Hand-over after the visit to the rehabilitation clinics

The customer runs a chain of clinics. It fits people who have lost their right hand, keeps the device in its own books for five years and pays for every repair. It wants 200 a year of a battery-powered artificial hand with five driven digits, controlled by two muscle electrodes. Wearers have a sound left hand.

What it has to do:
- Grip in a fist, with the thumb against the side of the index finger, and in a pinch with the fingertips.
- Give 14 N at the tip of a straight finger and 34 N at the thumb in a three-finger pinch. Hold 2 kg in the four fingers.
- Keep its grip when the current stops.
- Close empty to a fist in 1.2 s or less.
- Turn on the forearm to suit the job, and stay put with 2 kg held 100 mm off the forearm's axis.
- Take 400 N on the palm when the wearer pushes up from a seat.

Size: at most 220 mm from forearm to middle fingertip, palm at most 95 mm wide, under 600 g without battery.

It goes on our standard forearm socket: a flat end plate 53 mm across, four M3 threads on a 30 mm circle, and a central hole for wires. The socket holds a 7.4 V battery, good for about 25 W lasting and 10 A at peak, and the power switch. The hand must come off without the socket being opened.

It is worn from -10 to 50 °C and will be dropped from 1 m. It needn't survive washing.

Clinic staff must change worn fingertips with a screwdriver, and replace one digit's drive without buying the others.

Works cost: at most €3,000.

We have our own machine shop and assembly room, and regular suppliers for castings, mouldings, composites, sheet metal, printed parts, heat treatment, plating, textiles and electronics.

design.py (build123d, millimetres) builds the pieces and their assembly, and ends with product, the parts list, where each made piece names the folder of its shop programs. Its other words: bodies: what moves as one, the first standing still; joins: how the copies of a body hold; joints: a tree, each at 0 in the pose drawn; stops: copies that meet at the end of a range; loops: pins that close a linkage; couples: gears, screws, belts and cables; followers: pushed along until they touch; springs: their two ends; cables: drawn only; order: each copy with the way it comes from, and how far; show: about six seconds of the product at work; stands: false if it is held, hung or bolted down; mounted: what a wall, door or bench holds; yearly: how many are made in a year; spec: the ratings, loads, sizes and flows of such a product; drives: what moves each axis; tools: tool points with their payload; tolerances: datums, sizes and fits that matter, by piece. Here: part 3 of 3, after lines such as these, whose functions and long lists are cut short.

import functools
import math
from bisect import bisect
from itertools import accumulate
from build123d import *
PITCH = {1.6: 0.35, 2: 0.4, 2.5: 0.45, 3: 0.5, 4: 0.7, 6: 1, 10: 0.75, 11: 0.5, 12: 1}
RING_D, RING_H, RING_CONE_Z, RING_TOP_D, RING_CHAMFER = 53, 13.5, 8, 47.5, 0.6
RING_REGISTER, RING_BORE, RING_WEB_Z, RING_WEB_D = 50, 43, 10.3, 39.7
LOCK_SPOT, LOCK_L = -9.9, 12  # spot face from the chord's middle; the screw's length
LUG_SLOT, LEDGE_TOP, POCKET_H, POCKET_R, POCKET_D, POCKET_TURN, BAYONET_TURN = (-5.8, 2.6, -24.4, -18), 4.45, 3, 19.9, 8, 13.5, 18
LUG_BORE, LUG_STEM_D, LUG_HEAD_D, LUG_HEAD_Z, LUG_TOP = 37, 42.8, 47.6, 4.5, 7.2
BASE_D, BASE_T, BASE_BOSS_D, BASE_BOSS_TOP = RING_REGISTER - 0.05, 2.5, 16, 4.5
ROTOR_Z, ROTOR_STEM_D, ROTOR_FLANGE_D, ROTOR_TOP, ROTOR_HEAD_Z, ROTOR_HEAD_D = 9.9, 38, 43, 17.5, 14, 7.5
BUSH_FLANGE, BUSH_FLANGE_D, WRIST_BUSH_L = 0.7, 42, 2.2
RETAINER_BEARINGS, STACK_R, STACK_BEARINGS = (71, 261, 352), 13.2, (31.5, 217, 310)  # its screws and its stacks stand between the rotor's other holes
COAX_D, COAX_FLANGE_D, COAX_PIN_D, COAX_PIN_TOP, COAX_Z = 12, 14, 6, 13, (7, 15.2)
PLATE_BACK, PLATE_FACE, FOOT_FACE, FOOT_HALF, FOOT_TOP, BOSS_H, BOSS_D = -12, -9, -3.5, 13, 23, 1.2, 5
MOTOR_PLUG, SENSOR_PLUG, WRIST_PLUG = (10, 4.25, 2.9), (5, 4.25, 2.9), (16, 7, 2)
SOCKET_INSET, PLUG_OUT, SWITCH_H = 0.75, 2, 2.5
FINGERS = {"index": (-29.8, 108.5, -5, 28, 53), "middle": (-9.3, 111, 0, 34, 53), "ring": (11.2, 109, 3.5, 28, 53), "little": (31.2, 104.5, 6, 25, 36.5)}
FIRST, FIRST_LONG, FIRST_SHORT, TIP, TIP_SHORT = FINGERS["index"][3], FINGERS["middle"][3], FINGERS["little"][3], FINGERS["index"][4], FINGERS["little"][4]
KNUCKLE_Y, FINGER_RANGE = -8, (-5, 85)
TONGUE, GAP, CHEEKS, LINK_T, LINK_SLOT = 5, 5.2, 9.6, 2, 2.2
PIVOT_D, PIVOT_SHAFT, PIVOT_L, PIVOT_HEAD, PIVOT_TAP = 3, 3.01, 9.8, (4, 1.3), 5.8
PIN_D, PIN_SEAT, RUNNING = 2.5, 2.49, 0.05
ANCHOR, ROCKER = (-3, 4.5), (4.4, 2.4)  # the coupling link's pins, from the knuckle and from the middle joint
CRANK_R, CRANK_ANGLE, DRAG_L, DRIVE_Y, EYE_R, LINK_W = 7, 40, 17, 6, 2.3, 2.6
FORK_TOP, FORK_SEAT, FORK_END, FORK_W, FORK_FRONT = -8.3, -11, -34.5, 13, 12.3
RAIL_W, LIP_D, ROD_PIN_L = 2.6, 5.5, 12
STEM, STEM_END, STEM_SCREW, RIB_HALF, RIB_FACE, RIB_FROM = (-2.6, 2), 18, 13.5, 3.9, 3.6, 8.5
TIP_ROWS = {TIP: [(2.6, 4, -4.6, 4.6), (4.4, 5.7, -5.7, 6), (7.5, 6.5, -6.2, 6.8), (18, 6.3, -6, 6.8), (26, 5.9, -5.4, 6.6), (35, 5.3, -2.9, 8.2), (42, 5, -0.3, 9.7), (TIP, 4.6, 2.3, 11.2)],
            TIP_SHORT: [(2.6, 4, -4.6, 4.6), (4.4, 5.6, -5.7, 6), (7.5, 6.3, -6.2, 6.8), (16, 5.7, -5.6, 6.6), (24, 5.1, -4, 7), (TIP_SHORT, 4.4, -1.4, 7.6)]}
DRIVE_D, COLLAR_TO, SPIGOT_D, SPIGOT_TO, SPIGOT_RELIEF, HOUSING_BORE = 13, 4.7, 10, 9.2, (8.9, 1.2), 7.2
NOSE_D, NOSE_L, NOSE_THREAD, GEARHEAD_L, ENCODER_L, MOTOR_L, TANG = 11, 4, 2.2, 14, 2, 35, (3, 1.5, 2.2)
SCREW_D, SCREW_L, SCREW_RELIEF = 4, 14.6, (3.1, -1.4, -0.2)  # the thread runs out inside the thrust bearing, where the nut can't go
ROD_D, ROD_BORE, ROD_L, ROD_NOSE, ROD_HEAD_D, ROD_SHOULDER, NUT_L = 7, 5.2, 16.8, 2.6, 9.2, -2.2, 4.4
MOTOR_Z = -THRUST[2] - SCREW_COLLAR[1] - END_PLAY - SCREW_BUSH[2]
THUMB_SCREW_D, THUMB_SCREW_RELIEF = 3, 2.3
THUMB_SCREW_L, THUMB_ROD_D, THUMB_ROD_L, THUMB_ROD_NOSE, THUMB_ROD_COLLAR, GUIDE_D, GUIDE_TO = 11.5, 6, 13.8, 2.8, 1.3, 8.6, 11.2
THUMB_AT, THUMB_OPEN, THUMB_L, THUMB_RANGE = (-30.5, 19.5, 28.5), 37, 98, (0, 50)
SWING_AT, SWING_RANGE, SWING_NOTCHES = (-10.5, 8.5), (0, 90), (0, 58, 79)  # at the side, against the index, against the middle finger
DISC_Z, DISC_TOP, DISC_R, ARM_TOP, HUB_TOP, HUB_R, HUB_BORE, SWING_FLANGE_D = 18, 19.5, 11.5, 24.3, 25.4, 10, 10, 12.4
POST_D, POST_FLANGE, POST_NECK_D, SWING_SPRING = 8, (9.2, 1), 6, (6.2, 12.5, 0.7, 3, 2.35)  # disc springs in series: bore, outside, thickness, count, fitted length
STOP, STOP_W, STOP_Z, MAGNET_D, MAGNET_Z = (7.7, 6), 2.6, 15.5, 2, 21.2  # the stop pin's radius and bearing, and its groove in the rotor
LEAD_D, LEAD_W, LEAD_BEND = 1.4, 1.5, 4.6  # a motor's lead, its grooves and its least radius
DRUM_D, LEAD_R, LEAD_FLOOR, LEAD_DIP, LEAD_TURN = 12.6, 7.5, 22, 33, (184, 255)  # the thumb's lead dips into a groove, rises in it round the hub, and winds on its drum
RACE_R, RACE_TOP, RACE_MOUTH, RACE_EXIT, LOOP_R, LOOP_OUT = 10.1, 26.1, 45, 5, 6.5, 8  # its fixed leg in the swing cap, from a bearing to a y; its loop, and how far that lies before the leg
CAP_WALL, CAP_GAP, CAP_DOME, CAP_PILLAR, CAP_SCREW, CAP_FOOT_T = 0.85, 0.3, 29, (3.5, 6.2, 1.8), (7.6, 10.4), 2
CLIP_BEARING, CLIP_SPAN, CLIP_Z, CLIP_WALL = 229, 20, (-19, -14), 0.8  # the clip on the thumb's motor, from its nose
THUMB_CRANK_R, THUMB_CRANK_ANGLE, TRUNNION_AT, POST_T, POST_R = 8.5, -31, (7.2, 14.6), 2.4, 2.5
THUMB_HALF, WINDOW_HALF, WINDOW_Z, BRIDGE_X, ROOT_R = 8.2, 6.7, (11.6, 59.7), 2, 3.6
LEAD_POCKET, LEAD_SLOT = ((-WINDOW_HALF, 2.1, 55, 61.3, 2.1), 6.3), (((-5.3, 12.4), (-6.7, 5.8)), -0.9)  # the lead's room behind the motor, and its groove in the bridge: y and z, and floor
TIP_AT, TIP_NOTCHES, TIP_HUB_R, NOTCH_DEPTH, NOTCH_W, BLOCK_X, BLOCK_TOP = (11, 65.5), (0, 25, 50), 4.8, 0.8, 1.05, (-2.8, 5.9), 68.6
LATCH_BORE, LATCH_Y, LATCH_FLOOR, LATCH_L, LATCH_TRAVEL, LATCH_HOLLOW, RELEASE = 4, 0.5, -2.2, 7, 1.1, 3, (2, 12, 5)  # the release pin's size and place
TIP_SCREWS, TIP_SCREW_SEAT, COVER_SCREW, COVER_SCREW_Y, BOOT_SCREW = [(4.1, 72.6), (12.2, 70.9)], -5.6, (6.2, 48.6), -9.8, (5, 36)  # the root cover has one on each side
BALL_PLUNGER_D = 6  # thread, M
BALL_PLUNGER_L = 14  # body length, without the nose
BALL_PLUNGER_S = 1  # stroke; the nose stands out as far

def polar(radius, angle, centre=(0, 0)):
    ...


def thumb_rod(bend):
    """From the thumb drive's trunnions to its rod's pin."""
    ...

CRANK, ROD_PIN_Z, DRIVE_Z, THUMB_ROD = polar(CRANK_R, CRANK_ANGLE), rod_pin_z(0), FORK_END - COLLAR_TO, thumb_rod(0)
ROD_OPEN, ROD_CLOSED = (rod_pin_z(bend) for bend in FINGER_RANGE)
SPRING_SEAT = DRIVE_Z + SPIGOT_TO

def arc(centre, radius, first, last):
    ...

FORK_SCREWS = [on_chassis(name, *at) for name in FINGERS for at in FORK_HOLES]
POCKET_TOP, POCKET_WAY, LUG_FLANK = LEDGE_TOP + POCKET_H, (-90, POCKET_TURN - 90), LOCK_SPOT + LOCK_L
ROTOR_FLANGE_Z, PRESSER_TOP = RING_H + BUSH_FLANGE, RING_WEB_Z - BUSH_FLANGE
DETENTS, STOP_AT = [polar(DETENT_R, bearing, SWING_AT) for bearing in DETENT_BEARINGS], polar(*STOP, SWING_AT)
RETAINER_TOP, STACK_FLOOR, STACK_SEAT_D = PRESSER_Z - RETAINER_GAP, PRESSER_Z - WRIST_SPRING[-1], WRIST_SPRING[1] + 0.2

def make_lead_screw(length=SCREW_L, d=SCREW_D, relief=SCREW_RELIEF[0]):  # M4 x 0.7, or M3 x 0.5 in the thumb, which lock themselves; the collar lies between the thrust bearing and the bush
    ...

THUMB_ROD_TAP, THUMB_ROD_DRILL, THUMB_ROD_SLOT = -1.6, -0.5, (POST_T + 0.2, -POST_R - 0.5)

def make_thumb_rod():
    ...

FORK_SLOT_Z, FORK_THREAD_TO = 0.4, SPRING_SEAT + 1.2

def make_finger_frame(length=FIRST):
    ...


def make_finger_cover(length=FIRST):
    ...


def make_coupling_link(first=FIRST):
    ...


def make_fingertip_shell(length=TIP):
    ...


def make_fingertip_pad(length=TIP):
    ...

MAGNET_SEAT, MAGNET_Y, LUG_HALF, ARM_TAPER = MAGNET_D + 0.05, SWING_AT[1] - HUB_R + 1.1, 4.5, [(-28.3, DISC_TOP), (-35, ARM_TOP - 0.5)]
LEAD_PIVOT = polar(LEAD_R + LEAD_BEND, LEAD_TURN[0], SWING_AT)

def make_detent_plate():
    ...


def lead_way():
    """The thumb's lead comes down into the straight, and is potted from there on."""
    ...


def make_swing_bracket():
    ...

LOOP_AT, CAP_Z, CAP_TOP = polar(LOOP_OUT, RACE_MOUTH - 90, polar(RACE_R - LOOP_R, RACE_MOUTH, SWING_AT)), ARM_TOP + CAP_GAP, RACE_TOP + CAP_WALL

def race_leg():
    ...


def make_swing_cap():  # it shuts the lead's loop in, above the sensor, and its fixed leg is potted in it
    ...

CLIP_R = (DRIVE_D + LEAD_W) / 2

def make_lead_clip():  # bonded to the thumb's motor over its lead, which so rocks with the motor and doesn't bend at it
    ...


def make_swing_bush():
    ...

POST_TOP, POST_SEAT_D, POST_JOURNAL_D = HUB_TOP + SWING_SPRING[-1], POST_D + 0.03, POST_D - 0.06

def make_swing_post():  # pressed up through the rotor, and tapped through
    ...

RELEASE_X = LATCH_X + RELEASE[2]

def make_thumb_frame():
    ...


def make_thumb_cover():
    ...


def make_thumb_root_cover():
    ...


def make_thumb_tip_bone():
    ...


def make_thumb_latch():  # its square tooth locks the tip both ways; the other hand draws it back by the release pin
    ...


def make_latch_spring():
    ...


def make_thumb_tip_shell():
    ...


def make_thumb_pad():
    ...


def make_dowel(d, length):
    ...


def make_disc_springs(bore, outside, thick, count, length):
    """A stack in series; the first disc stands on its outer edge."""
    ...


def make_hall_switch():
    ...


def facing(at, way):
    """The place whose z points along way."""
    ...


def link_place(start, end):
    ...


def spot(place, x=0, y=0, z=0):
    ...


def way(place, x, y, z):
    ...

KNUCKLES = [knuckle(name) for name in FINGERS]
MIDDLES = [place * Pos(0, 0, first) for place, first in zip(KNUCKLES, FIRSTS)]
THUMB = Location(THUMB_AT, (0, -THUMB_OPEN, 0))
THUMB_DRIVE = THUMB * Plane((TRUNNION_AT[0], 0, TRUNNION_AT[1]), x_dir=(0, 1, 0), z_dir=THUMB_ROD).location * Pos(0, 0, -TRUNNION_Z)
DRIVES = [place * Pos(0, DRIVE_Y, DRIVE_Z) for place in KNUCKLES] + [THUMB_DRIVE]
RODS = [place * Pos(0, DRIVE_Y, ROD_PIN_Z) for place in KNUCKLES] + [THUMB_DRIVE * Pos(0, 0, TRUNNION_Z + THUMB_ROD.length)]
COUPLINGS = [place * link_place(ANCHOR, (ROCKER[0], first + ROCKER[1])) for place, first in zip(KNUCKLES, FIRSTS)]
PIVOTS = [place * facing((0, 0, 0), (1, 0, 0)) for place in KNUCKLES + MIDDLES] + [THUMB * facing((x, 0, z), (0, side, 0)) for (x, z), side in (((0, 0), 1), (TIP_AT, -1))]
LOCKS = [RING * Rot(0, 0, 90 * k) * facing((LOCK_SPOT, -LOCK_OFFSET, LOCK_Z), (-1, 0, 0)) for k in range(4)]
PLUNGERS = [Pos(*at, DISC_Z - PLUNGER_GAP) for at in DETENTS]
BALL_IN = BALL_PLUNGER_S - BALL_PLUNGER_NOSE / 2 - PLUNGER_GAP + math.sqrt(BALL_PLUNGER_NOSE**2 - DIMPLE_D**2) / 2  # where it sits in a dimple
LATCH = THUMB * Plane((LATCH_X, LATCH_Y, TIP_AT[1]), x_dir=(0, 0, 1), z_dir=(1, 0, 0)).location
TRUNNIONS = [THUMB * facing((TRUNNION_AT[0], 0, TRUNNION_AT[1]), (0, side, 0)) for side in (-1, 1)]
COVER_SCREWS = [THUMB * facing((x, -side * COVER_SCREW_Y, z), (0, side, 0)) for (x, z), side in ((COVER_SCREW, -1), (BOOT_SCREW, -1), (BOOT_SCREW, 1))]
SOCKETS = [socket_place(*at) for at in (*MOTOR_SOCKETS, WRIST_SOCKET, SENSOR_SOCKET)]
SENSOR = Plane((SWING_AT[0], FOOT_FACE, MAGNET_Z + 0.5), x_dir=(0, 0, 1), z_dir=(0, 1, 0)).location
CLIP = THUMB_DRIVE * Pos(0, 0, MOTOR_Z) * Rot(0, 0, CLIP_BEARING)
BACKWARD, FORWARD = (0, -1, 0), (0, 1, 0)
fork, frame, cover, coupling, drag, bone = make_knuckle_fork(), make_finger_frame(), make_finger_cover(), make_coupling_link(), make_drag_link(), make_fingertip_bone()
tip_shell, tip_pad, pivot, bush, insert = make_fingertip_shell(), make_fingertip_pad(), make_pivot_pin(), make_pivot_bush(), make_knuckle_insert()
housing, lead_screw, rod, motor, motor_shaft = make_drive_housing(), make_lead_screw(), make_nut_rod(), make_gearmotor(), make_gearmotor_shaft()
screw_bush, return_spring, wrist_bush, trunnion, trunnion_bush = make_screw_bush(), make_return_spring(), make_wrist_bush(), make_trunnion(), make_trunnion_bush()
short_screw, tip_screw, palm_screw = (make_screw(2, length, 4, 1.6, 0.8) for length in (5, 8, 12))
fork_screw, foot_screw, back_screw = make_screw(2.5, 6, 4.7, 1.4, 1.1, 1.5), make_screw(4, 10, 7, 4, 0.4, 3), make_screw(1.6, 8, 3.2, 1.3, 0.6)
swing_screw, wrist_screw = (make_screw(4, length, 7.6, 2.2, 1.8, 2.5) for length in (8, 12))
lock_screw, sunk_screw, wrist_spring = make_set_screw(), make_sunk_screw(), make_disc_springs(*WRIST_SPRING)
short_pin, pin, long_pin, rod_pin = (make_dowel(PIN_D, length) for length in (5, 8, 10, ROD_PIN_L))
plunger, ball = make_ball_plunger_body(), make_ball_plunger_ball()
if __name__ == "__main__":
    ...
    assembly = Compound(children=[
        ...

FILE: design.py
        THUMB_DRIVE * make_lead_screw(THUMB_SCREW_L, THUMB_SCREW_D, THUMB_SCREW_RELIEF),  # Thumb lead screw-1
        *[place * Pos(0, 0, MOTOR_Z) * motor for place in DRIVES],  # Gearmotor
        *[place * Pos(0, 0, MOTOR_Z) * motor_shaft for place in DRIVES],  # Gearmotor shaft
        *[place * rod for place in RODS[:4]],  # Nut rod
        RODS[4] * make_thumb_rod(),  # Thumb rod-1
        *[place * facing((-ROD_PIN_L / 2, 0, 0), (1, 0, 0)) * rod_pin for place in RODS[:4]],  # Rod pin
        RODS[4] * facing((-THUMB_ROD_D / 2, 0, 0), (1, 0, 0)) * make_dowel(PIN_D, THUMB_ROD_D),  # Thumb rod pin-1
        *[place * Pos(0, DRIVE_Y, SPRING_SEAT) * return_spring for place in KNUCKLES],  # Return spring
        *[place * fork for place in KNUCKLES],  # Knuckle fork
        *[facing((x, PLATE_BACK, z), BACKWARD) * fork_screw for x, z in FORK_SCREWS],  # Fork screw
        *[place * link_place((DRIVE_Y, ROD_PIN_Z), CRANK) * drag for place in KNUCKLES],  # Drag link
        *[place * facing((-5, *CRANK), (1, 0, 0)) * long_pin for place in KNUCKLES],  # Crank pin
        *[place * facing((-4, *ANCHOR), (1, 0, 0)) * pin for place in KNUCKLES],  # Anchor pin
        *[place * facing((-TONGUE / 2, *ROCKER), (1, 0, 0)) * short_pin for place in MIDDLES],  # Link pin
        *[KNUCKLES[k] * frame for k in (0, 2)],  # Finger frame
        KNUCKLES[1] * make_finger_frame(FIRST_LONG),  # Long finger frame-1
        KNUCKLES[3] * make_finger_frame(FIRST_SHORT),  # Short finger frame-1
        *[KNUCKLES[k] * cover for k in (0, 2)],  # Finger cover
        KNUCKLES[1] * make_finger_cover(FIRST_LONG),  # Long finger cover-1
        KNUCKLES[3] * make_finger_cover(FIRST_SHORT),  # Short finger cover-1
        *[COUPLINGS[k] * coupling for k in (0, 2)],  # Coupling link
        COUPLINGS[1] * make_coupling_link(FIRST_LONG),  # Long coupling link-1
        COUPLINGS[3] * make_coupling_link(FIRST_SHORT),  # Short coupling link-1
        *[place * facing((0, 0, side * GAP / 2), (0, 0, side)) * bush for place in PIVOTS for side in (-1, 1)],  # Pivot bush
        *[place * Pos(0, 0, -PIVOT_L / 2) * pivot for place in PIVOTS],  # Pivot pin
        *[place * Pos(0, 0, PIVOT_L / 2) * short_screw for place in PIVOTS],  # Pivot screw, thread lock
        *[place * bone for place in MIDDLES],  # Fingertip bone
        *[place * tip_shell for place in MIDDLES[:3]],  # Fingertip shell
        MIDDLES[3] * make_fingertip_shell(TIP_SHORT),  # Short fingertip shell-1
        *[place * tip_pad for place in MIDDLES[:3]],  # Fingertip pad
        MIDDLES[3] * make_fingertip_pad(TIP_SHORT),  # Short fingertip pad-1
        *[place * facing((0, RIB_FACE, STEM_SCREW), FORWARD) * short_screw for place in MIDDLES],  # Fingertip screw
        Pos(0, 0, 0) * make_swing_bracket(),  # Swing bracket-1
        Pos(*SWING_AT, 0) * make_swing_bush(),  # Swing bush-1
        Pos(*SWING_AT, DISC_Z) * make_detent_plate(),  # Detent plate-1
        Pos(*SWING_AT, 0) * make_swing_post(),  # Swing post-1
        Pos(*SWING_AT, HUB_TOP) * make_disc_springs(*SWING_SPRING),  # Swing spring-1
        Pos(*SWING_AT, POST_TOP) * swing_screw,  # Swing screw, thread lock-1
        Pos(0, 0, 0) * make_swing_cap(),  # Swing cap-1
        Pos(*CAP_SCREW, ROTOR_TOP + CAP_FOOT_T) * short_screw,  # Swing cap screw-1
        Pos(*STOP_AT, STOP_Z + 0.4) * pin,  # Swing stop pin-1
        *[place * plunger for place in PLUNGERS],  # Ball plunger body
        *[place * Pos(0, 0, -BALL_IN) * ball for place in PLUNGERS],  # Ball plunger ball
        facing((SWING_AT[0], MAGNET_Y, MAGNET_Z), BACKWARD) * make_dowel(MAGNET_D, 1),  # Magnet-1
        SENSOR * make_hall_switch(),  # Thumb sensor-1
        THUMB * make_thumb_frame(),  # Thumb frame-1
        *[place * Pos(0, 0, WINDOW_HALF) * trunnion_bush for place in TRUNNIONS],  # Trunnion bush
        *[place * Pos(0, 0, DRIVE_D / 2) * trunnion for place in TRUNNIONS],  # Trunnion
        CLIP * Pos(0, 0, CLIP_Z[0]) * make_lead_clip(),  # Lead clip-1
        THUMB * make_thumb_cover(),  # Thumb cover-1
        *[place * sunk_screw for place in COVER_SCREWS],  # Thumb cover screw
        THUMB * make_thumb_root_cover(),  # Thumb root cover-1
        LATCH * Pos(0, 0, -LATCH_TRAVEL) * make_latch_spring(),  # Latch spring-1
        LATCH * make_thumb_latch(),  # Thumb latch-1
        THUMB * facing((RELEASE_X, LATCH_Y - 1.6, TIP_AT[1]), FORWARD) * make_dowel(*RELEASE[:2]),  # Release pin-1
        THUMB * make_thumb_tip_bone(),  # Thumb tip bone-1
        THUMB * make_thumb_tip_shell(),  # Thumb tip shell-1
        THUMB * make_thumb_pad(),  # Thumb pad-1
        *[THUMB * facing((x, TIP_SCREW_SEAT, z), BACKWARD) * tip_screw for x, z in TIP_SCREWS],  # Thumb tip screw
    ])


# ---- The product
WHITE, DARK, BLACK_ALLOY = "#e6e8f8 paint", "#41454e rubber", "black anodised"
# The motor, 13 x 19, has 3 ohm and 2.5 mN m/A, and gives 1.3 mN m without a break; the gearhead passes 80%.
GEARMOTOR = "planetary gear motor 13 x 35, coreless, 7.4 V, 33:1, 830 rpm free, 0.034 N m rated, 0.13 N m peak at 2 A, Hall encoder, M11 x 0.5 nose"
THRUST_BEARING, PLUNGER = "thrust ball bearing F5-10M, 5 x 10 x 4", "ball plunger M6 x 14, slot, steel, reinforced spring, 28 to 40 N"
LEAD = PITCH[SCREW_D]


def thread(male, d, start, end):
    return {"male": male, "d": d, "pitch": PITCH[d], "from": list(start), "to": list(end)}


def made(material, finish, *names, **more):
    return {name: {"folder": name.lower().replace(" ", "_"), "material": material, "finish": finish, **more} for name in names}


def bought(name, material, finish, grams, *threads):
    return {"bought": name, "material": material, "finish": finish, "grams": grams, **({"threads": list(threads)} if threads else {})}


pieces = {
    **made("aluminium 6061-T6", "polished aluminium", "Wrist ring"),
    **made("aluminium 7075-T6", "aluminium", "Wrist base", "Wrist retainer", "Chassis", "Thumb drive housing", "Finger frame", "Long finger frame", "Short finger frame"),
    **made("aluminium 7075-T6", "aluminium", "Drive housing", threads=[thread(True, SPIGOT_D, (0, 0, COLLAR_TO + SPIGOT_RELIEF[1]), (0, 0, SPIGOT_TO))]),
    **made("aluminium 7075-T6", BLACK_ALLOY, "Knuckle fork", threads=[thread(False, SPIGOT_D, (0, DRIVE_Y, FORK_END), (0, DRIVE_Y, FORK_THREAD_TO))]),
    **made("aluminium 7075-T6", BLACK_ALLOY, "Wrist rotor", "Fingertip bone", "Swing bracket", "Thumb frame"),
    **made("case-hardening steel 16MnCr5", "blackened steel", "Thumb tip bone"),
    **made("stainless steel 303", "stainless steel", "Lead screw", threads=[thread(True, SCREW_D, (0, 0, SCREW_RELIEF[2]), (0, 0, SCREW_L))]),
    **made("stainless steel 420", "stainless steel", "Thumb lead screw", threads=[thread(True, THUMB_SCREW_D, (0, 0, SCREW_RELIEF[2]), (0, 0, THUMB_SCREW_L))]),  # quenched and tempered, as the pivot pins
    **made("phosphor bronze", "bronze", "Nut rod", threads=[thread(False, SCREW_D, (0, 0, -ROD_L), (0, 0, NUT_L - ROD_L))]),
    **made("phosphor bronze", "bronze", "Thumb rod", threads=[thread(False, THUMB_SCREW_D, (0, 0, -THUMB_ROD_L), (0, 0, THUMB_ROD_TAP))]),
    **made("phosphor bronze", "bronze", "Pivot bush", "Trunnion bush", "Screw bush", "Swing bush", "Wrist bush"),
    **made("stainless steel 420", "stainless steel", "Pivot pin", "Trunnion", "Swing post", "Thumb latch"),  # from bar that is sold quenched and tempered, 600 MPa yield
    **made("stainless spring steel 301", "polished stainless steel", "Drag link", "Coupling link", "Long coupling link", "Short coupling link"),
    **made("stainless spring steel 301", "stainless steel", "Pressure plate", "Detent plate"),
    **made("stainless steel 304", "stainless steel", "Return spring", "Latch spring"),
    **made("PA12", WHITE, "Back shell", "Finger cover", "Long finger cover", "Short finger cover", "Fingertip shell", "Short fingertip shell", "Thumb cover", "Thumb tip shell"),
    **made("PA12", "#41454e paint", "Palm shell", "Swing cap"),
    **made("PA12", "white plastic", "Lead clip"),
    **made("silicone", DARK, "Fingertip pad", "Short fingertip pad", "Thumb pad"),
    **made("rubber CR", DARK, "Button", "Cuff", "Edge pad", "Palm pad", "Knuckle insert", "Thumb root cover"),
    **made("FR4", "green", "Main board"),
    # Screws in metal, plungers, housings, the coaxial pair and the gearmotors' noses go in with thread lock, and dowels with retaining compound.
    # Lead screws, pins, bushes and the latch are greased with MoS2.
    "Gearmotor": bought(GEARMOTOR, "steel", "nickel steel", 22, thread(True, NOSE_D, (0, 0, -NOSE_L), (0, 0, NOSE_THREAD - NOSE_L))),

    "Gearmotor shaft": bought(GEARMOTOR, "steel", "steel", 0.4),
    "Thrust bearing seat": bought(THRUST_BEARING, "bearing steel 100Cr6", "ground steel", 0.5),
    "Thrust bearing race": bought(THRUST_BEARING, "bearing steel 100Cr6", "ground steel", 0.8),
    "Coaxial plug": bought("coaxial wrist plug M12 x 1, a slip ring that pulls apart, 6 ways, 5 A each", "brass", "gold", 4, thread(True, COAX_D, (0, 0, 0.3), (0, 0, BASE_BOSS_TOP))),
    "Coaxial socket": bought("coaxial wrist socket M12 x 1, a slip ring's sprung contacts, 6 ways, 5 A each", "PBT", "black plastic", 2.5, thread(True, COAX_D, (0, 0, ROTOR_Z), (0, 0, COAX_Z[1]))),
    "Ball plunger body": bought(PLUNGER, "mild steel", "blackened steel", 2.36, thread(True, BALL_PLUNGER_D, (0, 0, -BALL_PLUNGER_L), (0, 0, 0))),
    "Ball plunger ball": bought(PLUNGER, "hardened steel", "hardened steel", 0.175),
    # each stack of disc springs is one piece at its fitted length
    "Swing spring": {**bought("3 disc springs DIN 2093 A 12.5 in series, free length 3.0, 660 N at 2.35", "spring steel", "blackened steel", 1.5), "flexible": True},
    "Wrist spring": {**bought("6 disc springs DIN 2093 A 8 in series, free length 3.6, 190 N at 2.8", "spring steel", "blackened steel", 0.68), "flexible": True},
    **{name: bought(f"hardened stainless dowel pin {d} m6 x {length}", "stainless steel 420", "ground steel", round(0.0061 * d * d * length, 2)) for name, d, length in (
        ("Link pin", PIN_D, 5), ("Thumb rod pin", PIN_D, THUMB_ROD_D), ("Anchor pin", PIN_D, 8), ("Swing stop pin", PIN_D, 8), ("Crank pin", PIN_D, 10), ("Rod pin", PIN_D, ROD_PIN_L), ("Release pin", *RELEASE[:2]))},
    "Ring set screw": bought("set screw with flat point ISO 4026 M4 x 12, 45H, with locking patch", "alloy steel", "blackened steel", 0.9, thread(True, 4, (0, 0, 0), (0, 0, 0.5 - LOCK_L))),  # tightened to 0.6 N m
    "Thumb cover screw": bought("countersunk screw ISO 7046 M1.6 x 3", "stainless steel", "blackened steel", 0.06, thread(True, 1.6, (0, 0, -0.7), (0, 0, -3))),
    "Thumb sensor": bought("Hall switch DRV5032FA, TO-92, 3.3 V, on a lead", "epoxy", "black plastic", 0.2),
    "Mode switch": bought("tactile switch PTS810, 4.2 x 3.2 x 2.5, surface mount, 4 N", "PA6", "black plastic", 0.1),
    **{f"{use} socket": bought(f"JST SH socket SM{poles:02}B-SRSS-TB, {poles} poles, 1 A each", "PA6", "ivory plastic", 0.2) for use, poles in (("Motor", 8), ("Sensor", 3))},
    **{f"{use} plug": bought(f"JST SH keyed plug SHR-{poles:02}V-S, {poles} poles, 1 A each", "PA6", "white plastic", 0.1) for use, poles in (("Motor", 8), ("Sensor", 3))},
    "Wrist socket": bought("Molex Pico-Lock 2.0 socket 205338-0006, 6 poles, 6.5 A each", "PA6", "black plastic", 0.3),
    "Wrist plug": bought("Molex Pico-Lock 2.0 keyed plug 205341-0206, 6 poles, 6.5 A each", "PA6", "black plastic", 0.2),
    "Pivot screw, thread lock": {"bought": "ISO7045 M2x5", "finish": "blackened steel"},
    **{name: {"bought": size} for name, size in {
        "Chassis screw": "ISO4762 M4x10", "Chassis dowel": "ISO2338 3x14", "Wrist screw, thread lock": "ISO7380 M4x12", "Swing screw, thread lock": "ISO7380 M4x8", "Back shell screw": "ISO7045 M1.6x8",
        "Palm shell screw": "ISO7045 M2x12", "Board screw": "ISO7045 M2x5", "Swing cap screw": "ISO7045 M2x5", "Fingertip screw": "ISO7045 M2x5", "Thumb tip screw": "ISO7045 M2x8",
        "Fork screw": "ISO7380 M2.5x6", "Magnet": "MAGNET 2x1"}.items()},
}


def copies(name, *numbers):
    return [f"{name}-{n}" for n in numbers]


def put(names, come_from=None, travel=30):
    return {"put": [names] if isinstance(names, str) else names, **({"from": list(come_from), "travel": travel} if come_from else {})}


def hinge(name, on, moves, at, axis, **more):
    return {"name": name, "type": "hinge", "on": on, "moves": moves, "at": at, "axis": axis, **more}


bodies = {"wrist": ["Wrist ring-1"], "palm": [
    "Wrist rotor-1", "Coaxial socket-1", "Pressure plate-1", "Wrist retainer-1", *copies("Wrist spring", 1, 2, 3), *copies("Wrist screw, thread lock", 1, 2, 3, 4),
    "Chassis-1", "Chassis dowel-1", *copies("Chassis screw", 1, 2), "Swing cap-1", "Swing cap screw-1",
    "Cuff-1", "Back shell-1", "Palm shell-1", "Button-1", "Edge pad-1", "Palm pad-1", *copies("Knuckle insert", 1, 2, 3, 4), *copies("Back shell screw", 1, 2), *copies("Palm shell screw", 1, 2, 3),
    "Main board-1", *copies("Board screw", 1, 2, 3, 4), "Mode switch-1", "Swing post-1", "Swing spring-1", "Swing screw, thread lock-1", *copies("Ball plunger body", 1, 2), "Thumb sensor-1"]}
joins = [*([name, "Wrist ring-1", "press"] for name in copies("Wrist bush", 1, 2)), ["Chassis dowel-1", "Wrist rotor-1", "press"], ["Swing post-1", "Wrist rotor-1", "press"], ["Thumb sensor-1", "Chassis-1", "glue"],
         ["Mode switch-1", "Main board-1", "solder"], ["Edge pad-1", "Palm shell-1", "glue"], ["Palm pad-1", "Palm shell-1", "glue"], ["Button-1", "Back shell-1", "glue"], ["Back shell-1", "Chassis-1", "snap"],
         *[[name, "Back shell-1", "glue"] for name in copies("Knuckle insert", 1, 2, 3, 4)]]
# Endless. 570 N on two greased faces at radius 20 hold 2.3 N m, and keep the bearing free of play to 11 N m of tilt. Beyond that the plate
# bears on the retainer after 0.1 mm, with the springs at three quarters of their travel: 400 N on the palm puts 700 N on its rim.
joints = [hinge("wrist turn", "wrist", "palm", [0, 0, ROTOR_Z], [0, 0, 1], holds_by=["Pressure plate-1", "Wrist bush-2"])]
loops, couples, drives, stops, springs = [], [], [], [], []
CONNECTORS = [(f"{use} socket-{n}", f"{use} plug-{n}") for use, n in (*(("Motor", n) for n in range(1, 6)), ("Wrist", 1), ("Sensor", 1))]
for socket_name, plug_name in CONNECTORS:
    bodies["palm"] += [socket_name, plug_name]
    joins += [[socket_name, "Main board-1", "solder"], [plug_name, socket_name, "press"]]  # a plug holds by its friction lock and pulls out by hand


def add_drive(n, name, carrier, housing, screw, rod, stroke, pitch=LEAD):
    """Bodies and joints of one linear drive; gives the steps that fill its housing from behind."""
    place = DRIVES[n - 1]
    seat, race, bush, motor, shaft = (f"{part}-{n}" for part in ("Thrust bearing seat", "Thrust bearing race", "Screw bush", "Gearmotor", "Gearmotor shaft"))
    bodies.setdefault(carrier, []).extend([housing, seat, bush, motor])
    bodies.update({f"{name} screw": [screw, race, shaft], f"{name} rod": [rod]})
    ahead, behind = way(place, 0, 0, 1), way(place, 0, 0, -1)
    joints.extend([{"name": f"{name} rod", "type": "slide", "on": carrier, "moves": f"{name} rod", "at": spot(RODS[n - 1]), "axis": ahead, "range": stroke}, hinge(f"{name} screw", carrier, f"{name} screw", spot(place), ahead)])
    couples.append({"follows": f"{name} screw", "drive": f"{name} rod", "ratio": -360 / pitch, "between": [screw, rod]})
    return [put([seat, race], behind, 15), put(screw, behind), put(bush, behind, 10), put([motor, shaft], behind, 10)]


def add_pivot(n, tongue, tongue_body, frame, frame_body):
    """A pivot pin pressed through the tongue, with two bushes in the frame; gives the steps for the bushes and for the pin."""
    bushes, place = copies("Pivot bush", 2 * n - 1, 2 * n), PIVOTS[n - 1]
    bodies[frame_body] += bushes
    bodies[tongue_body] += [f"Pivot pin-{n}", f"Pivot screw, thread lock-{n}"]
    joins.extend([[f"Pivot pin-{n}", tongue, "press"], *([name, frame, "press"] for name in bushes)])
    left, right = way(place, 0, 0, -1), way(place, 0, 0, 1)
    return [put(bushes[0], left, 5), put(bushes[1], right, 5)], [put(f"Pivot pin-{n}", left, 16), put(f"Pivot screw, thread lock-{n}", right, 12)]


finger_groups = []
for n, (name, size, number) in enumerate(zip(FINGERS, ("{}", "Long {}", "{}", "Short {}"), (1, 1, 2, 1)), 1):
    place, middle = KNUCKLES[n - 1], MIDDLES[n - 1]
    frame_name, cover_name, link_name = (f"{size.format(part).capitalize()}-{number}" for part in ("finger frame", "finger cover", "coupling link"))
    shell_name, pad_name = (f"Short fingertip {part}-1" if name == "little" else f"Fingertip {part}-{n}" for part in ("shell", "pad"))
    fork_name, bone_name, first, tip = f"Knuckle fork-{n}", f"Fingertip bone-{n}", f"{name} first segment", f"{name} fingertip"
    bodies["palm"] += [fork_name, f"Anchor pin-{n}", *copies("Fork screw", 2 * n - 1, 2 * n)]
    bodies.update({first: [frame_name, cover_name, f"Crank pin-{n}"], tip: [bone_name, shell_name, pad_name, f"Fingertip screw-{n}", f"Link pin-{n}"],
                   f"{name} coupling link": [link_name], f"{name} drag link": [f"Drag link-{n}", f"Rod pin-{n}"]})
    joins += [[f"Anchor pin-{n}", fork_name, "press"], [f"Link pin-{n}", bone_name, "press"], [f"Crank pin-{n}", frame_name, "press"], [f"Rod pin-{n}", f"Drag link-{n}", "press"],
              [pad_name, shell_name, "overmould"]]  # low-temperature silicone on a primed shell
    across, side, up, down = way(place, -1, 0, 0), way(place, 1, 0, 0), way(place, 0, 0, 1), way(place, 0, 0, -1)
    joints += [hinge(f"{name} knuckle", "palm", first, spot(place), across, range=list(FINGER_RANGE)), hinge(f"{name} middle joint", first, tip, spot(middle), across),
               hinge(f"{name} coupling link", "palm", f"{name} coupling link", spot(place, 0, *ANCHOR), across), hinge(f"{name} drag link", first, f"{name} drag link", spot(place, 0, *CRANK), across)]
    loops += [{"between": [f"{name} coupling link", tip], "at": spot(middle, 0, *ROCKER), "axis": across}, {"between": [f"{name} drag link", f"{name} rod"], "at": spot(RODS[n - 1]), "axis": across}]
    stops += [{"joint": f"{name} knuckle", "at": at, "between": pair} for at, pair in zip(FINGER_RANGE, ([frame_name, f"Anchor pin-{n}"], [f"Rod pin-{n}", fork_name]))]
    springs.append({"copy": f"Return spring-{n}", "from": ["palm", spot(place, 0, DRIVE_Y, SPRING_SEAT)], "to": [f"{name} rod", spot(RODS[n - 1], z=ROD_SHOULDER)]})
    # 0.13 N m on the greased lead screw gives 400 N, and 16 N at the tip. The ratings are the straight finger's
    drives.append({"joint": f"{name} knuckle", "by": [f"Gearmotor-{n}", f"Gearmotor shaft-{n}"], "rated": 0.56, "peak": 2.2, "speed": 86})
    # The screw drives both ways and locks itself. It opens against the bronze bush, with 170 N at 2 A: 0.9 N m, and 7 N at the tip.
    inside = add_drive(n, name, "palm", f"Drive housing-{n}", f"Lead screw-{n}", f"Nut rod-{n}", [ROD_CLOSED - ROD_PIN_Z, ROD_OPEN - ROD_PIN_Z])
    bodies[f"{name} rod"].append(f"Return spring-{n}")  # it rides on the rod
    knuckle_bushes, knuckle_pin = add_pivot(n, fork_name, "palm", frame_name, first)
    middle_bushes, middle_pin = add_pivot(n + 4, bone_name, tip, frame_name, first)
    finger_groups.append({"group": name, "steps": [
        put(fork_name), put(f"Nut rod-{n}", down), put(f"Drag link-{n}", up, 15), put(f"Rod pin-{n}", side, 14), put(f"Return spring-{n}", down, 25),
        {"group": f"{name} drive", "steps": [put(f"Drive housing-{n}"), *inside]}, put(f"@{name} drive", down, 15),
        {"group": first, "steps": [put(frame_name), *knuckle_bushes, *middle_bushes, put(cover_name, up, 45)]}, put(f"@{first}", up, 20), *knuckle_pin, put(f"Crank pin-{n}", side, 14),
        put(link_name, way(COUPLINGS[n - 1], 1, 0, 0), 40), put(f"Anchor pin-{n}", side, 14), put(bone_name, up, 12), put(f"Link pin-{n}", side, 10), *middle_pin,
        {"group": tip, "steps": [put(shell_name), put(pad_name, FORWARD, 20)]}, put(f"@{tip}", up, 22), put(f"Fingertip screw-{n}", FORWARD, 10)]})

bodies.update({"thumb bracket": ["Swing bracket-1", "Swing bush-1", "Detent plate-1", "Swing stop pin-1", "Magnet-1", "Thumb rod pin-1"], "tip latch": ["Thumb latch-1", "Release pin-1"],
               "thumb drive": [*copies("Trunnion", 1, 2), "Lead clip-1"], "thumb": ["Thumb frame-1", *copies("Trunnion bush", 1, 2), "Thumb cover-1", *copies("Thumb cover screw", 1, 2, 3), "Thumb root cover-1", "Latch spring-1"],
               "thumb tip": ["Thumb tip bone-1", "Thumb tip shell-1", "Thumb pad-1", *copies("Thumb tip screw", 1, 2)]})
joins += [*([name, "Swing bracket-1", "press"] for name in ("Swing bush-1", "Swing stop pin-1", "Thumb rod pin-1")), ["Magnet-1", "Swing bracket-1", "glue"],
          ["Thumb pad-1", "Thumb tip shell-1", "overmould"], ["Release pin-1", "Thumb latch-1", "glue"], ["Lead clip-1", "Gearmotor-5", "glue"],
          *([name, "Thumb drive housing-1", "press"] for name in copies("Trunnion", 1, 2)), *([name, "Thumb frame-1", "press"] for name in copies("Trunnion bush", 1, 2))]
INNER, OUTER, TIPWARD, ROOTWARD = (way(THUMB, *v) for v in ((1, 0, 0), (-1, 0, 0), (0, 0, 1), (0, 0, -1)))
# The swing holds 1.3 N m in a notch: 0.5 by the greased friction faces and 0.8 by the two plungers.
joints += [hinge("thumb swing", "palm", "thumb bracket", [*SWING_AT, DISC_Z], [0, 0, -1], range=list(SWING_RANGE), holds_by=["Swing spring-1", "Swing bracket-1"]),
           hinge("thumb flexion", "thumb bracket", "thumb", list(THUMB_AT), list(FORWARD), range=list(THUMB_RANGE)),
           hinge("thumb drive", "thumb", "thumb drive", spot(THUMB, TRUNNION_AT[0], 0, TRUNNION_AT[1]), list(FORWARD)),
           {"name": "tip latch", "type": "slide", "on": "thumb", "moves": "tip latch", "at": spot(LATCH), "axis": OUTER, "range": [0, LATCH_TRAVEL]},
           hinge("thumb tip", "thumb", "thumb tip", spot(THUMB, TIP_AT[0], 0, TIP_AT[1]), list(FORWARD), range=[0, TIP_NOTCHES[-1]], after={"tip latch": LATCH_TRAVEL}, holds_by=["Thumb latch-1", "Thumb tip bone-1"])]
followers = []
for n, place in enumerate(PLUNGERS, 1):
    name = f"swing detent {n}"
    bodies[name] = [f"Ball plunger ball-{n}"]
    joints.append({"name": name, "type": "slide", "on": "palm", "moves": name, "at": spot(place), "axis": [0, 0, -1], "range": [-BALL_IN, BALL_PLUNGER_S - BALL_IN]})
    followers.append({"joint": name, "between": [f"Ball plunger ball-{n}", "Detent plate-1"], "toward": -1})
stops += [*({"joint": "thumb swing", "at": at, "between": ["Swing stop pin-1", "Wrist rotor-1"]} for at in SWING_RANGE),
          *({"joint": "thumb tip", "at": at, "between": ["Thumb tip bone-1", "Thumb frame-1"]} for at in (0, TIP_NOTCHES[-1])),
          *({"joint": "tip latch", "at": at, "between": ["Release pin-1", "Thumb frame-1"]} for at in (0, LATCH_TRAVEL)),
          {"joint": "thumb flexion", "at": THUMB_RANGE[0], "between": ["Thumb rod-1", "Thumb drive housing-1"]}]
springs.append({"copy": "Latch spring-1", "from": ["thumb", spot(LATCH, z=-LATCH_TRAVEL)], "to": ["tip latch", spot(LATCH, z=LATCH_HOLLOW)]})
loops.append({"between": ["thumb rod", "thumb bracket"], "at": spot(RODS[4]), "axis": list(FORWARD)})
drives.append({"joint": "thumb flexion", "by": ["Gearmotor-5", "Gearmotor shaft-5"], "rated": 1.03, "peak": 3.9, "speed": 46})
inside = add_drive(5, "thumb", "thumb drive", "Thumb drive housing-1", "Thumb lead screw-1", "Thumb rod-1", [thumb_rod(bend).length - THUMB_ROD.length for bend in THUMB_RANGE[::-1]], PITCH[THUMB_SCREW_D])
root_bushes, root_pin = add_pivot(9, "Swing bracket-1", "thumb bracket", "Thumb frame-1", "thumb")
tip_bushes, tip_pin = add_pivot(10, "Thumb tip bone-1", "thumb tip", "Thumb frame-1", "thumb")
thumb_group = {"group": "thumb", "steps": [
    put("Thumb frame-1"), *root_bushes, *tip_bushes, put("Trunnion bush-1", BACKWARD, 5), put("Trunnion bush-2", FORWARD, 5),
    {"group": "thumb drive", "steps": [put("Thumb drive housing-1"), put("Thumb rod-1", way(THUMB_DRIVE, 0, 0, -1), 40), *inside, put("Lead clip-1", way(CLIP, 1, 0, 0), 4)]},
    put("@thumb drive", INNER, 20),
    put("Trunnion-1", BACKWARD, 8), put("Trunnion-2", FORWARD, 8), put("Thumb cover-1", TIPWARD, 32), put("Thumb cover screw-1", BACKWARD, 6), put("Thumb root cover-1", ROOTWARD, 52),
    put("Thumb cover screw-2", BACKWARD, 6), put("Thumb cover screw-3", FORWARD, 6),
    put("Latch spring-1", INNER, 20), put("Thumb latch-1", INNER, 18), put("Release pin-1", FORWARD, 14),
    {"group": "thumb tip", "steps": [put("Thumb tip shell-1"), put("Thumb pad-1", INNER, 10), put("Thumb tip bone-1", ROOTWARD, 15), put(copies("Thumb tip screw", 1, 2), BACKWARD, 12)]},
    {"put": ["@thumb tip"], "path": [way(THUMB, NOTCH_DEPTH + 0.3, 0, 0), way(THUMB, 0, 0, 12)]}, *tip_pin,
    {"group": "bracket", "steps": [put("Swing bracket-1"), put("Detent plate-1", (0, 0, -1), 5), put("Swing bush-1", (0, 0, -1), 12), put("Swing stop pin-1", (0, 0, -1), 10), put("Magnet-1", BACKWARD, 6)]},
    put("@bracket", ROOTWARD, 20), *root_pin, put("Thumb rod pin-1", FORWARD, 16)]}

# Each pad is moulded onto its shell, not pushed on, and a finger's motor runs its screw into the nut
UPPER, LOWER = (0, 0, 1), (0, 0, -1)
order = [
    put("Wrist ring-1"), put("Wrist bush-1", UPPER, 8), put("Wrist bush-2", LOWER, 15),
    {"group": "hand", "steps": [
        put("Wrist rotor-1"), put("Swing post-1", LOWER, 22), put("Chassis dowel-1", UPPER, 12), put("Coaxial socket-1", LOWER, 10), put("Cuff-1", UPPER, 15),
        thumb_group, put("@thumb", UPPER, 15), put("Swing spring-1", UPPER, 10), put("Swing screw, thread lock-1", UPPER, 15), put("Swing cap-1", UPPER, 15), put("Swing cap screw-1", UPPER, 15),
        *[put([f"Ball plunger body-{n}", f"Ball plunger ball-{n}"], LOWER, 15) for n in (1, 2)],
        {"group": "chassis", "steps": [put("Chassis-1"), put("Thumb sensor-1", FORWARD, 5), *[step for n, (name, group) in enumerate(zip(FINGERS, finger_groups), 1)
                                                                                            for step in (group, put(f"@{name}", FORWARD), put(copies("Fork screw", 2 * n - 1, 2 * n), BACKWARD, 12))],
                                       {"group": "palm", "steps": [put("Palm shell-1"), put("Edge pad-1", (1, 0, 0), 8), put("Palm pad-1", FORWARD, 5)]},
                                       put("@palm", FORWARD, 45), put(copies("Palm shell screw", 1, 2, 3), FORWARD, 30)]},
        put("@chassis", UPPER, 110), put(copies("Chassis screw", 1, 2), LOWER, 25)]},
    put("@hand", UPPER, 15), put("Pressure plate-1", LOWER, 12),
    {"group": "retainer", "steps": [put("Wrist retainer-1"), put(copies("Wrist spring", 1, 2, 3), UPPER, 8)]}, put("@retainer", LOWER, 12), put(copies("Wrist screw, thread lock", 1, 2, 3, 4), LOWER, 20),
    {"group": "board", "steps": [put("Main board-1"), put(["Mode switch-1", *(pair[0] for pair in CONNECTORS)], BACKWARD, 6)]}, put("@board", BACKWARD, 20), put(copies("Board screw", 1, 2, 3, 4), BACKWARD, 10),
    *[put(pair[1], way(place, 0, -1, 0), 4) for pair, place in zip(CONNECTORS, SOCKETS)],
    {"group": "back", "steps": [put("Back shell-1"), put("Button-1", FORWARD, 25)]}, put("@back", BACKWARD), put(copies("Back shell screw", 1, 2), BACKWARD, 15), put(copies("Knuckle insert", 1, 2, 3, 4), BACKWARD, 5),
    {"group": "base", "steps": [put("Wrist base-1"), put("Coaxial plug-1", UPPER, 10)]}, {**put("@base", LOWER, 18), "turn": {"at": [0, 0, 0], "axis": list(UPPER), "angle": -BAYONET_TURN}},
    *[put(f"Ring set screw-{n}", way(place, 0, 0, 1), 20) for n, place in enumerate(LOCKS, 1)]]


def run(radius, *corners):
    """Straight from corner to corner, with each corner rounded."""
    corners = [Vector(corner) for corner in corners]
    edges, start = [], corners[0]
    for before, corner, after in zip(corners, corners[1:], corners[2:]):
        come, go = (corner - before).normalized(), (after - corner).normalized()
        cut = radius * math.tan(math.radians(come.get_angle(go)) / 2)
        edges += [Edge.make_line(start, corner - come * cut), Edge.make_tangent_arc(corner - come * cut, come, corner + go * cut)]
        start = corner + go * cut
    return [*edges, Edge.make_line(start, corners[-1])]


def laid(carrier, edges, place=Location()):
    """Points and headings along lines and arcs."""
    counts = [math.ceil(edge.length / edge.radius / 0.4) if edge.geom_type == GeomType.CIRCLE else 1 for edge in edges]
    steps = [(edges[0], 0), *((edge, (k + 1) / count) for edge, count in zip(edges, counts) for k in range(count))]
    return [[carrier, spot(place, *edge @ t), way(place, *edge % t)] for edge, t in steps]


def lead(d, colour, *corners, before=()):
    """A lead that lies in the palm, with bends of more than three diameters."""
    return {"d": d, "finish": f"{colour} rubber", "through": [*before, *laid("palm", run(3.15 * d, *corners))]}


def from_motor(k, out):
    return [spot(DRIVES[k], z=MOTOR_Z - MOTOR_L - length) for length in (0, out)]


def to_plug(k, size, out, across=0):
    return [spot(SOCKETS[k], across, -PLUG_OUT - length, size[2] / 2) for length in (out, 0)]


# The thumb's eight wires turn back side by side over the encoder's cap, where they are bonded, and are twisted from there on. The lead leaves the clip on the motor
# for 26 free mm, which take the drive's rocking, is bonded in the groove on the frame's bridge, and bends in one free bow over the flexion pivot into the bracket's groove.
# Under the swing cap it has a loop of 34 mm, which the swing draws onto the drum.
WIRE_D, WIRE_BEND, LEAD_Z, RACE_Z = 0.45, 1.6, LEAD_FLOOR + LEAD_W / 2, ARM_TOP + LEAD_W / 2
WIRES_OVER, WIRES_DOWN, SLOT_LINE = -MOTOR_L - WIRE_BEND - 0.3, (DRIVE_D + WIRE_D) / 2, Edge.make_line(*((LEAD_SLOT[1] - LEAD_W / 2, *at) for at in LEAD_SLOT[0]))
THUMB_WIRES = laid("thumb drive", run(WIRE_BEND, (0, 0, -MOTOR_L), (0, 0, WIRES_OVER), (WIRES_DOWN, 0, WIRES_OVER), (WIRES_DOWN, 0, ENCODER_L - MOTOR_L)), CLIP)
THUMB_LEAD = [
    *laid("thumb drive", [Edge.make_line((CLIP_R, 0, ENCODER_L - MOTOR_L), (CLIP_R, 0, CLIP_Z[1]))], CLIP), *laid("thumb", [SLOT_LINE.trim(0.15, 0.85)], THUMB),
    *laid("thumb bracket", [arc((LEAD_PIVOT[0], LEAD_Z + LEAD_BEND), LEAD_BEND, -90 - LEAD_DIP, -90)], Plane.XZ.offset(-LEAD_PIVOT[1] - LEAD_BEND).location),
    *laid("thumb bracket", lead_way()[1:2], Pos(0, 0, LEAD_Z))[1:],
    *(["thumb bracket", [*tuple(lead_way()[2] @ t)[:2], LEAD_Z + t * (RACE_Z - LEAD_Z)], [*tuple(lead_way()[2] % t)[:2], rise]] for t, rise in ((0.5, 0.42), (1, 0))),
    ["palm", [*polar(1, LEAD_TURN[1] + 90, polar(LEAD_R, LEAD_TURN[1], SWING_AT)), RACE_Z], [*polar(1, LEAD_TURN[1] + 90), 0]],
    *laid("palm", [arc(LOOP_AT, LOOP_R, LEAD_TURN[1] - 360, RACE_MOUTH)], Pos(0, 0, RACE_Z)), *laid("palm", race_leg()[:1], Pos(0, 0, RACE_Z))]

# Rails: VBAT 7.4 V, 3.5 A lasting and 10 A peak (five bridges at 2 A), from the two-cell battery in the forearm socket, through two 5 A ways of the coaxial plug, two AWG 22 wires
#        and two 6.5 A poles of the wrist plug (J6) for each of plus and minus, the 12 A fuse F1 and the 35 A reverse-polarity switch Q1;
#        +3V3, 0.5 A, from the step-down converter U7, for the processor and radio U6, the encoders and the thumb sensor.
# Index, middle, ring, little and thumb motors: bridges U1 to U5, limited to 2 A and held off by pull-downs, through the motor leads (J1 to J5, two poles for each end of the winding).
# U6 shares out the lasting 3.5 A, which keeps the power grip to 80 N, and finds the open stops at 0.4 A; the cells' protection is in the socket.
# The motors' Hall encoders: inputs of U6, through the same leads. Thumb sensor: an input of U6, through the sensor lead (J7).
# Two muscle electrodes: analogue inputs of U6, through the coaxial plug and a fine wire in each wrist lead. The socket's power switch cuts the drives; there is no brake or stop button.
# Each lead is a twisted bundle, of AWG 32 wires for motors and sensor, drawn as one cord
WRIST_LEAD_D, SENSOR_LEAD_D = 2.2, 1
cables = [
    lead(LEAD_D, "red", *from_motor(0, 7), (-19.5, -15, 20), *to_plug(0, MOTOR_PLUG, 4)),
    lead(LEAD_D, "red", *from_motor(1, 5.3), *to_plug(1, MOTOR_PLUG, 9)),
    lead(LEAD_D, "red", *from_motor(2, 5.1), (3.1, -10.7, 24.5), (4.5, -15.5, 27), *to_plug(2, MOTOR_PLUG, 3)),
    lead(LEAD_D, "red", *from_motor(3, 4.9), (16, -15.8, 18.1), (17.5, -15.5, 30.3), *to_plug(3, MOTOR_PLUG, 1.8)),
    {"d": WIRE_D, "finish": "red rubber", "through": THUMB_WIRES},
    lead(LEAD_D, "red", (SWING_AT[0] - RACE_R, RACE_EXIT, RACE_Z), (SWING_AT[0] - RACE_R, RACE_EXIT - 2, RACE_Z), (-28.2, -6.7, 26.3), (-30.7, -11.7, 38.3), (-32.6, -15.3, 52.2),
         *to_plug(4, MOTOR_PLUG, 4.4), before=THUMB_LEAD),
    lead(WRIST_LEAD_D, "red", (2.6, -0.6, COAX_Z[1]), (2.6, -0.6, 16.2), (3.6, -2.4, 26.9), (5.8, -16.1, 27.1), (16.8, -18, 31.5), (29.3, -14.9, 36.8), *to_plug(5, WRIST_PLUG, 8.7, -4)),
    lead(WRIST_LEAD_D, "black", (4, 1.5, COAX_Z[1]), (4, 1.5, 18.1), (11.4, 0.6, 27.2), (7.3, -18.8, 24.7), (17.3, -17.7, 28.9), (31.8, -12.6, 34.6), (32, -12.8, 48.3), *to_plug(5, WRIST_PLUG, 8)),
    lead(SENSOR_LEAD_D, "blue", *(spot(SENSOR, 0, -out, 0.75) for out in (1.5, 5.5)), (-25.1, -8.6, 27.3), (-28.9, -11.8, 36.4), (-33.8, -14.9, 66), *to_plug(6, SENSOR_PLUG, 3.7))]


def close_faces(*faces):
    """Level faces that are held to 0.02 from the piece's seat; each as radius, bearing and height."""
    return {"general": "ISO 2768-mK", "features": [{"at": [*polar(r, bearing), z], "place": 0.02} for r, bearing, z in faces]}


# They keep the bayonet's play within 0.01 to 0.09, and the retainer's gap within 0.03 to 0.17 with a pressure plate rolled to 0.04.
tolerances = {
    "Wrist ring": close_faces((23, POCKET_WAY[1], LEDGE_TOP), (20.5, 45, RING_WEB_Z), (20.5, 45, RING_H)),
    "Wrist base": close_faces((23, POCKET_WAY[1], LUG_HEAD_Z)),
    "Wrist rotor": close_faces((17.5, 0, ROTOR_Z), (20.5, 0, ROTOR_FLANGE_Z)),
    "Wrist bush": close_faces((20.5, 0, BUSH_FLANGE)),
    "Wrist retainer": close_faces((17.5, RETAINER_BEARINGS[0], RETAINER_TOP))}

FIST, KEY, PINCH, OPEN = ({f"{name} knuckle": angle for name in FINGERS} for angle in (FINGER_RANGE[1] - 3, 62, 42.5, 0))
product = {
    "name": "Myoelectric prosthetic hand", "yearly": 200, "pieces": pieces, "bodies": bodies, "joins": joins, "joints": joints, "loops": loops, "couples": couples, "drives": drives,
    "followers": followers, "stops": stops, "springs": springs, "tolerances": tolerances,
    "tools": [{"on": bodies[f"{name} fingertip"][2], "at": spot(place, 0, TIP_ROWS[finger[4]][-2][3], TIP_ROWS[finger[4]][-2][0]), "payload_kg": 0.5}  # 2 kg, shared by four fingers
              for (name, finger), place in zip(FINGERS.items(), MIDDLES)],
    "cables": cables, "order": order, "stands": False, "mounted": ["Wrist base-1"],
    # the wearer's other hand turns the wrist, swings the thumb, and sets its tip with the latch drawn back
    "show": [{"move": {**FIST, "wrist turn": -110}, "seconds": 1}, {"move": {**KEY, "tip latch": LATCH_TRAVEL}, "seconds": 0.3}, {"move": {"thumb tip": TIP_NOTCHES[1]}, "seconds": 0.3},
             {"move": {"tip latch": 0}, "seconds": 0.1}, {"move": {"thumb flexion": 16}, "seconds": 0.4}, {"move": {**OPEN, "thumb flexion": 0, "tip latch": LATCH_TRAVEL}, "seconds": 0.7},
             {"move": {"thumb swing": SWING_NOTCHES[1], "thumb tip": 0}, "seconds": 0.5}, {"move": {"tip latch": 0}, "seconds": 0.1}, {"move": {"thumb flexion": 34}, "seconds": 0.8},
             {"move": {"thumb flexion": 8}, "seconds": 0.6}, {"move": PINCH, "seconds": 0.6}, {"move": {**OPEN, "thumb flexion": 0}, "seconds": 0.5},
             {"move": {"thumb swing": 0, "wrist turn": 0}, "seconds": 0.8}],
    "spec": {"grams": 500, "volts": 7.4, "watts": 25, "use": "worn", "celsius": [-10, 50], "drop_mm": 1000,
             "loads": [{"on": "Fingertip pad-2", "newtons": 14, "way": list(BACKWARD)}, {"on": "Thumb pad-1", "newtons": 34, "way": OUTER},
                       {"on": "Palm pad-1", "newtons": 400, "way": list(BACKWARD)}]},  # one fingertip's force, the three-finger pinch, and pushing up from a seat
}
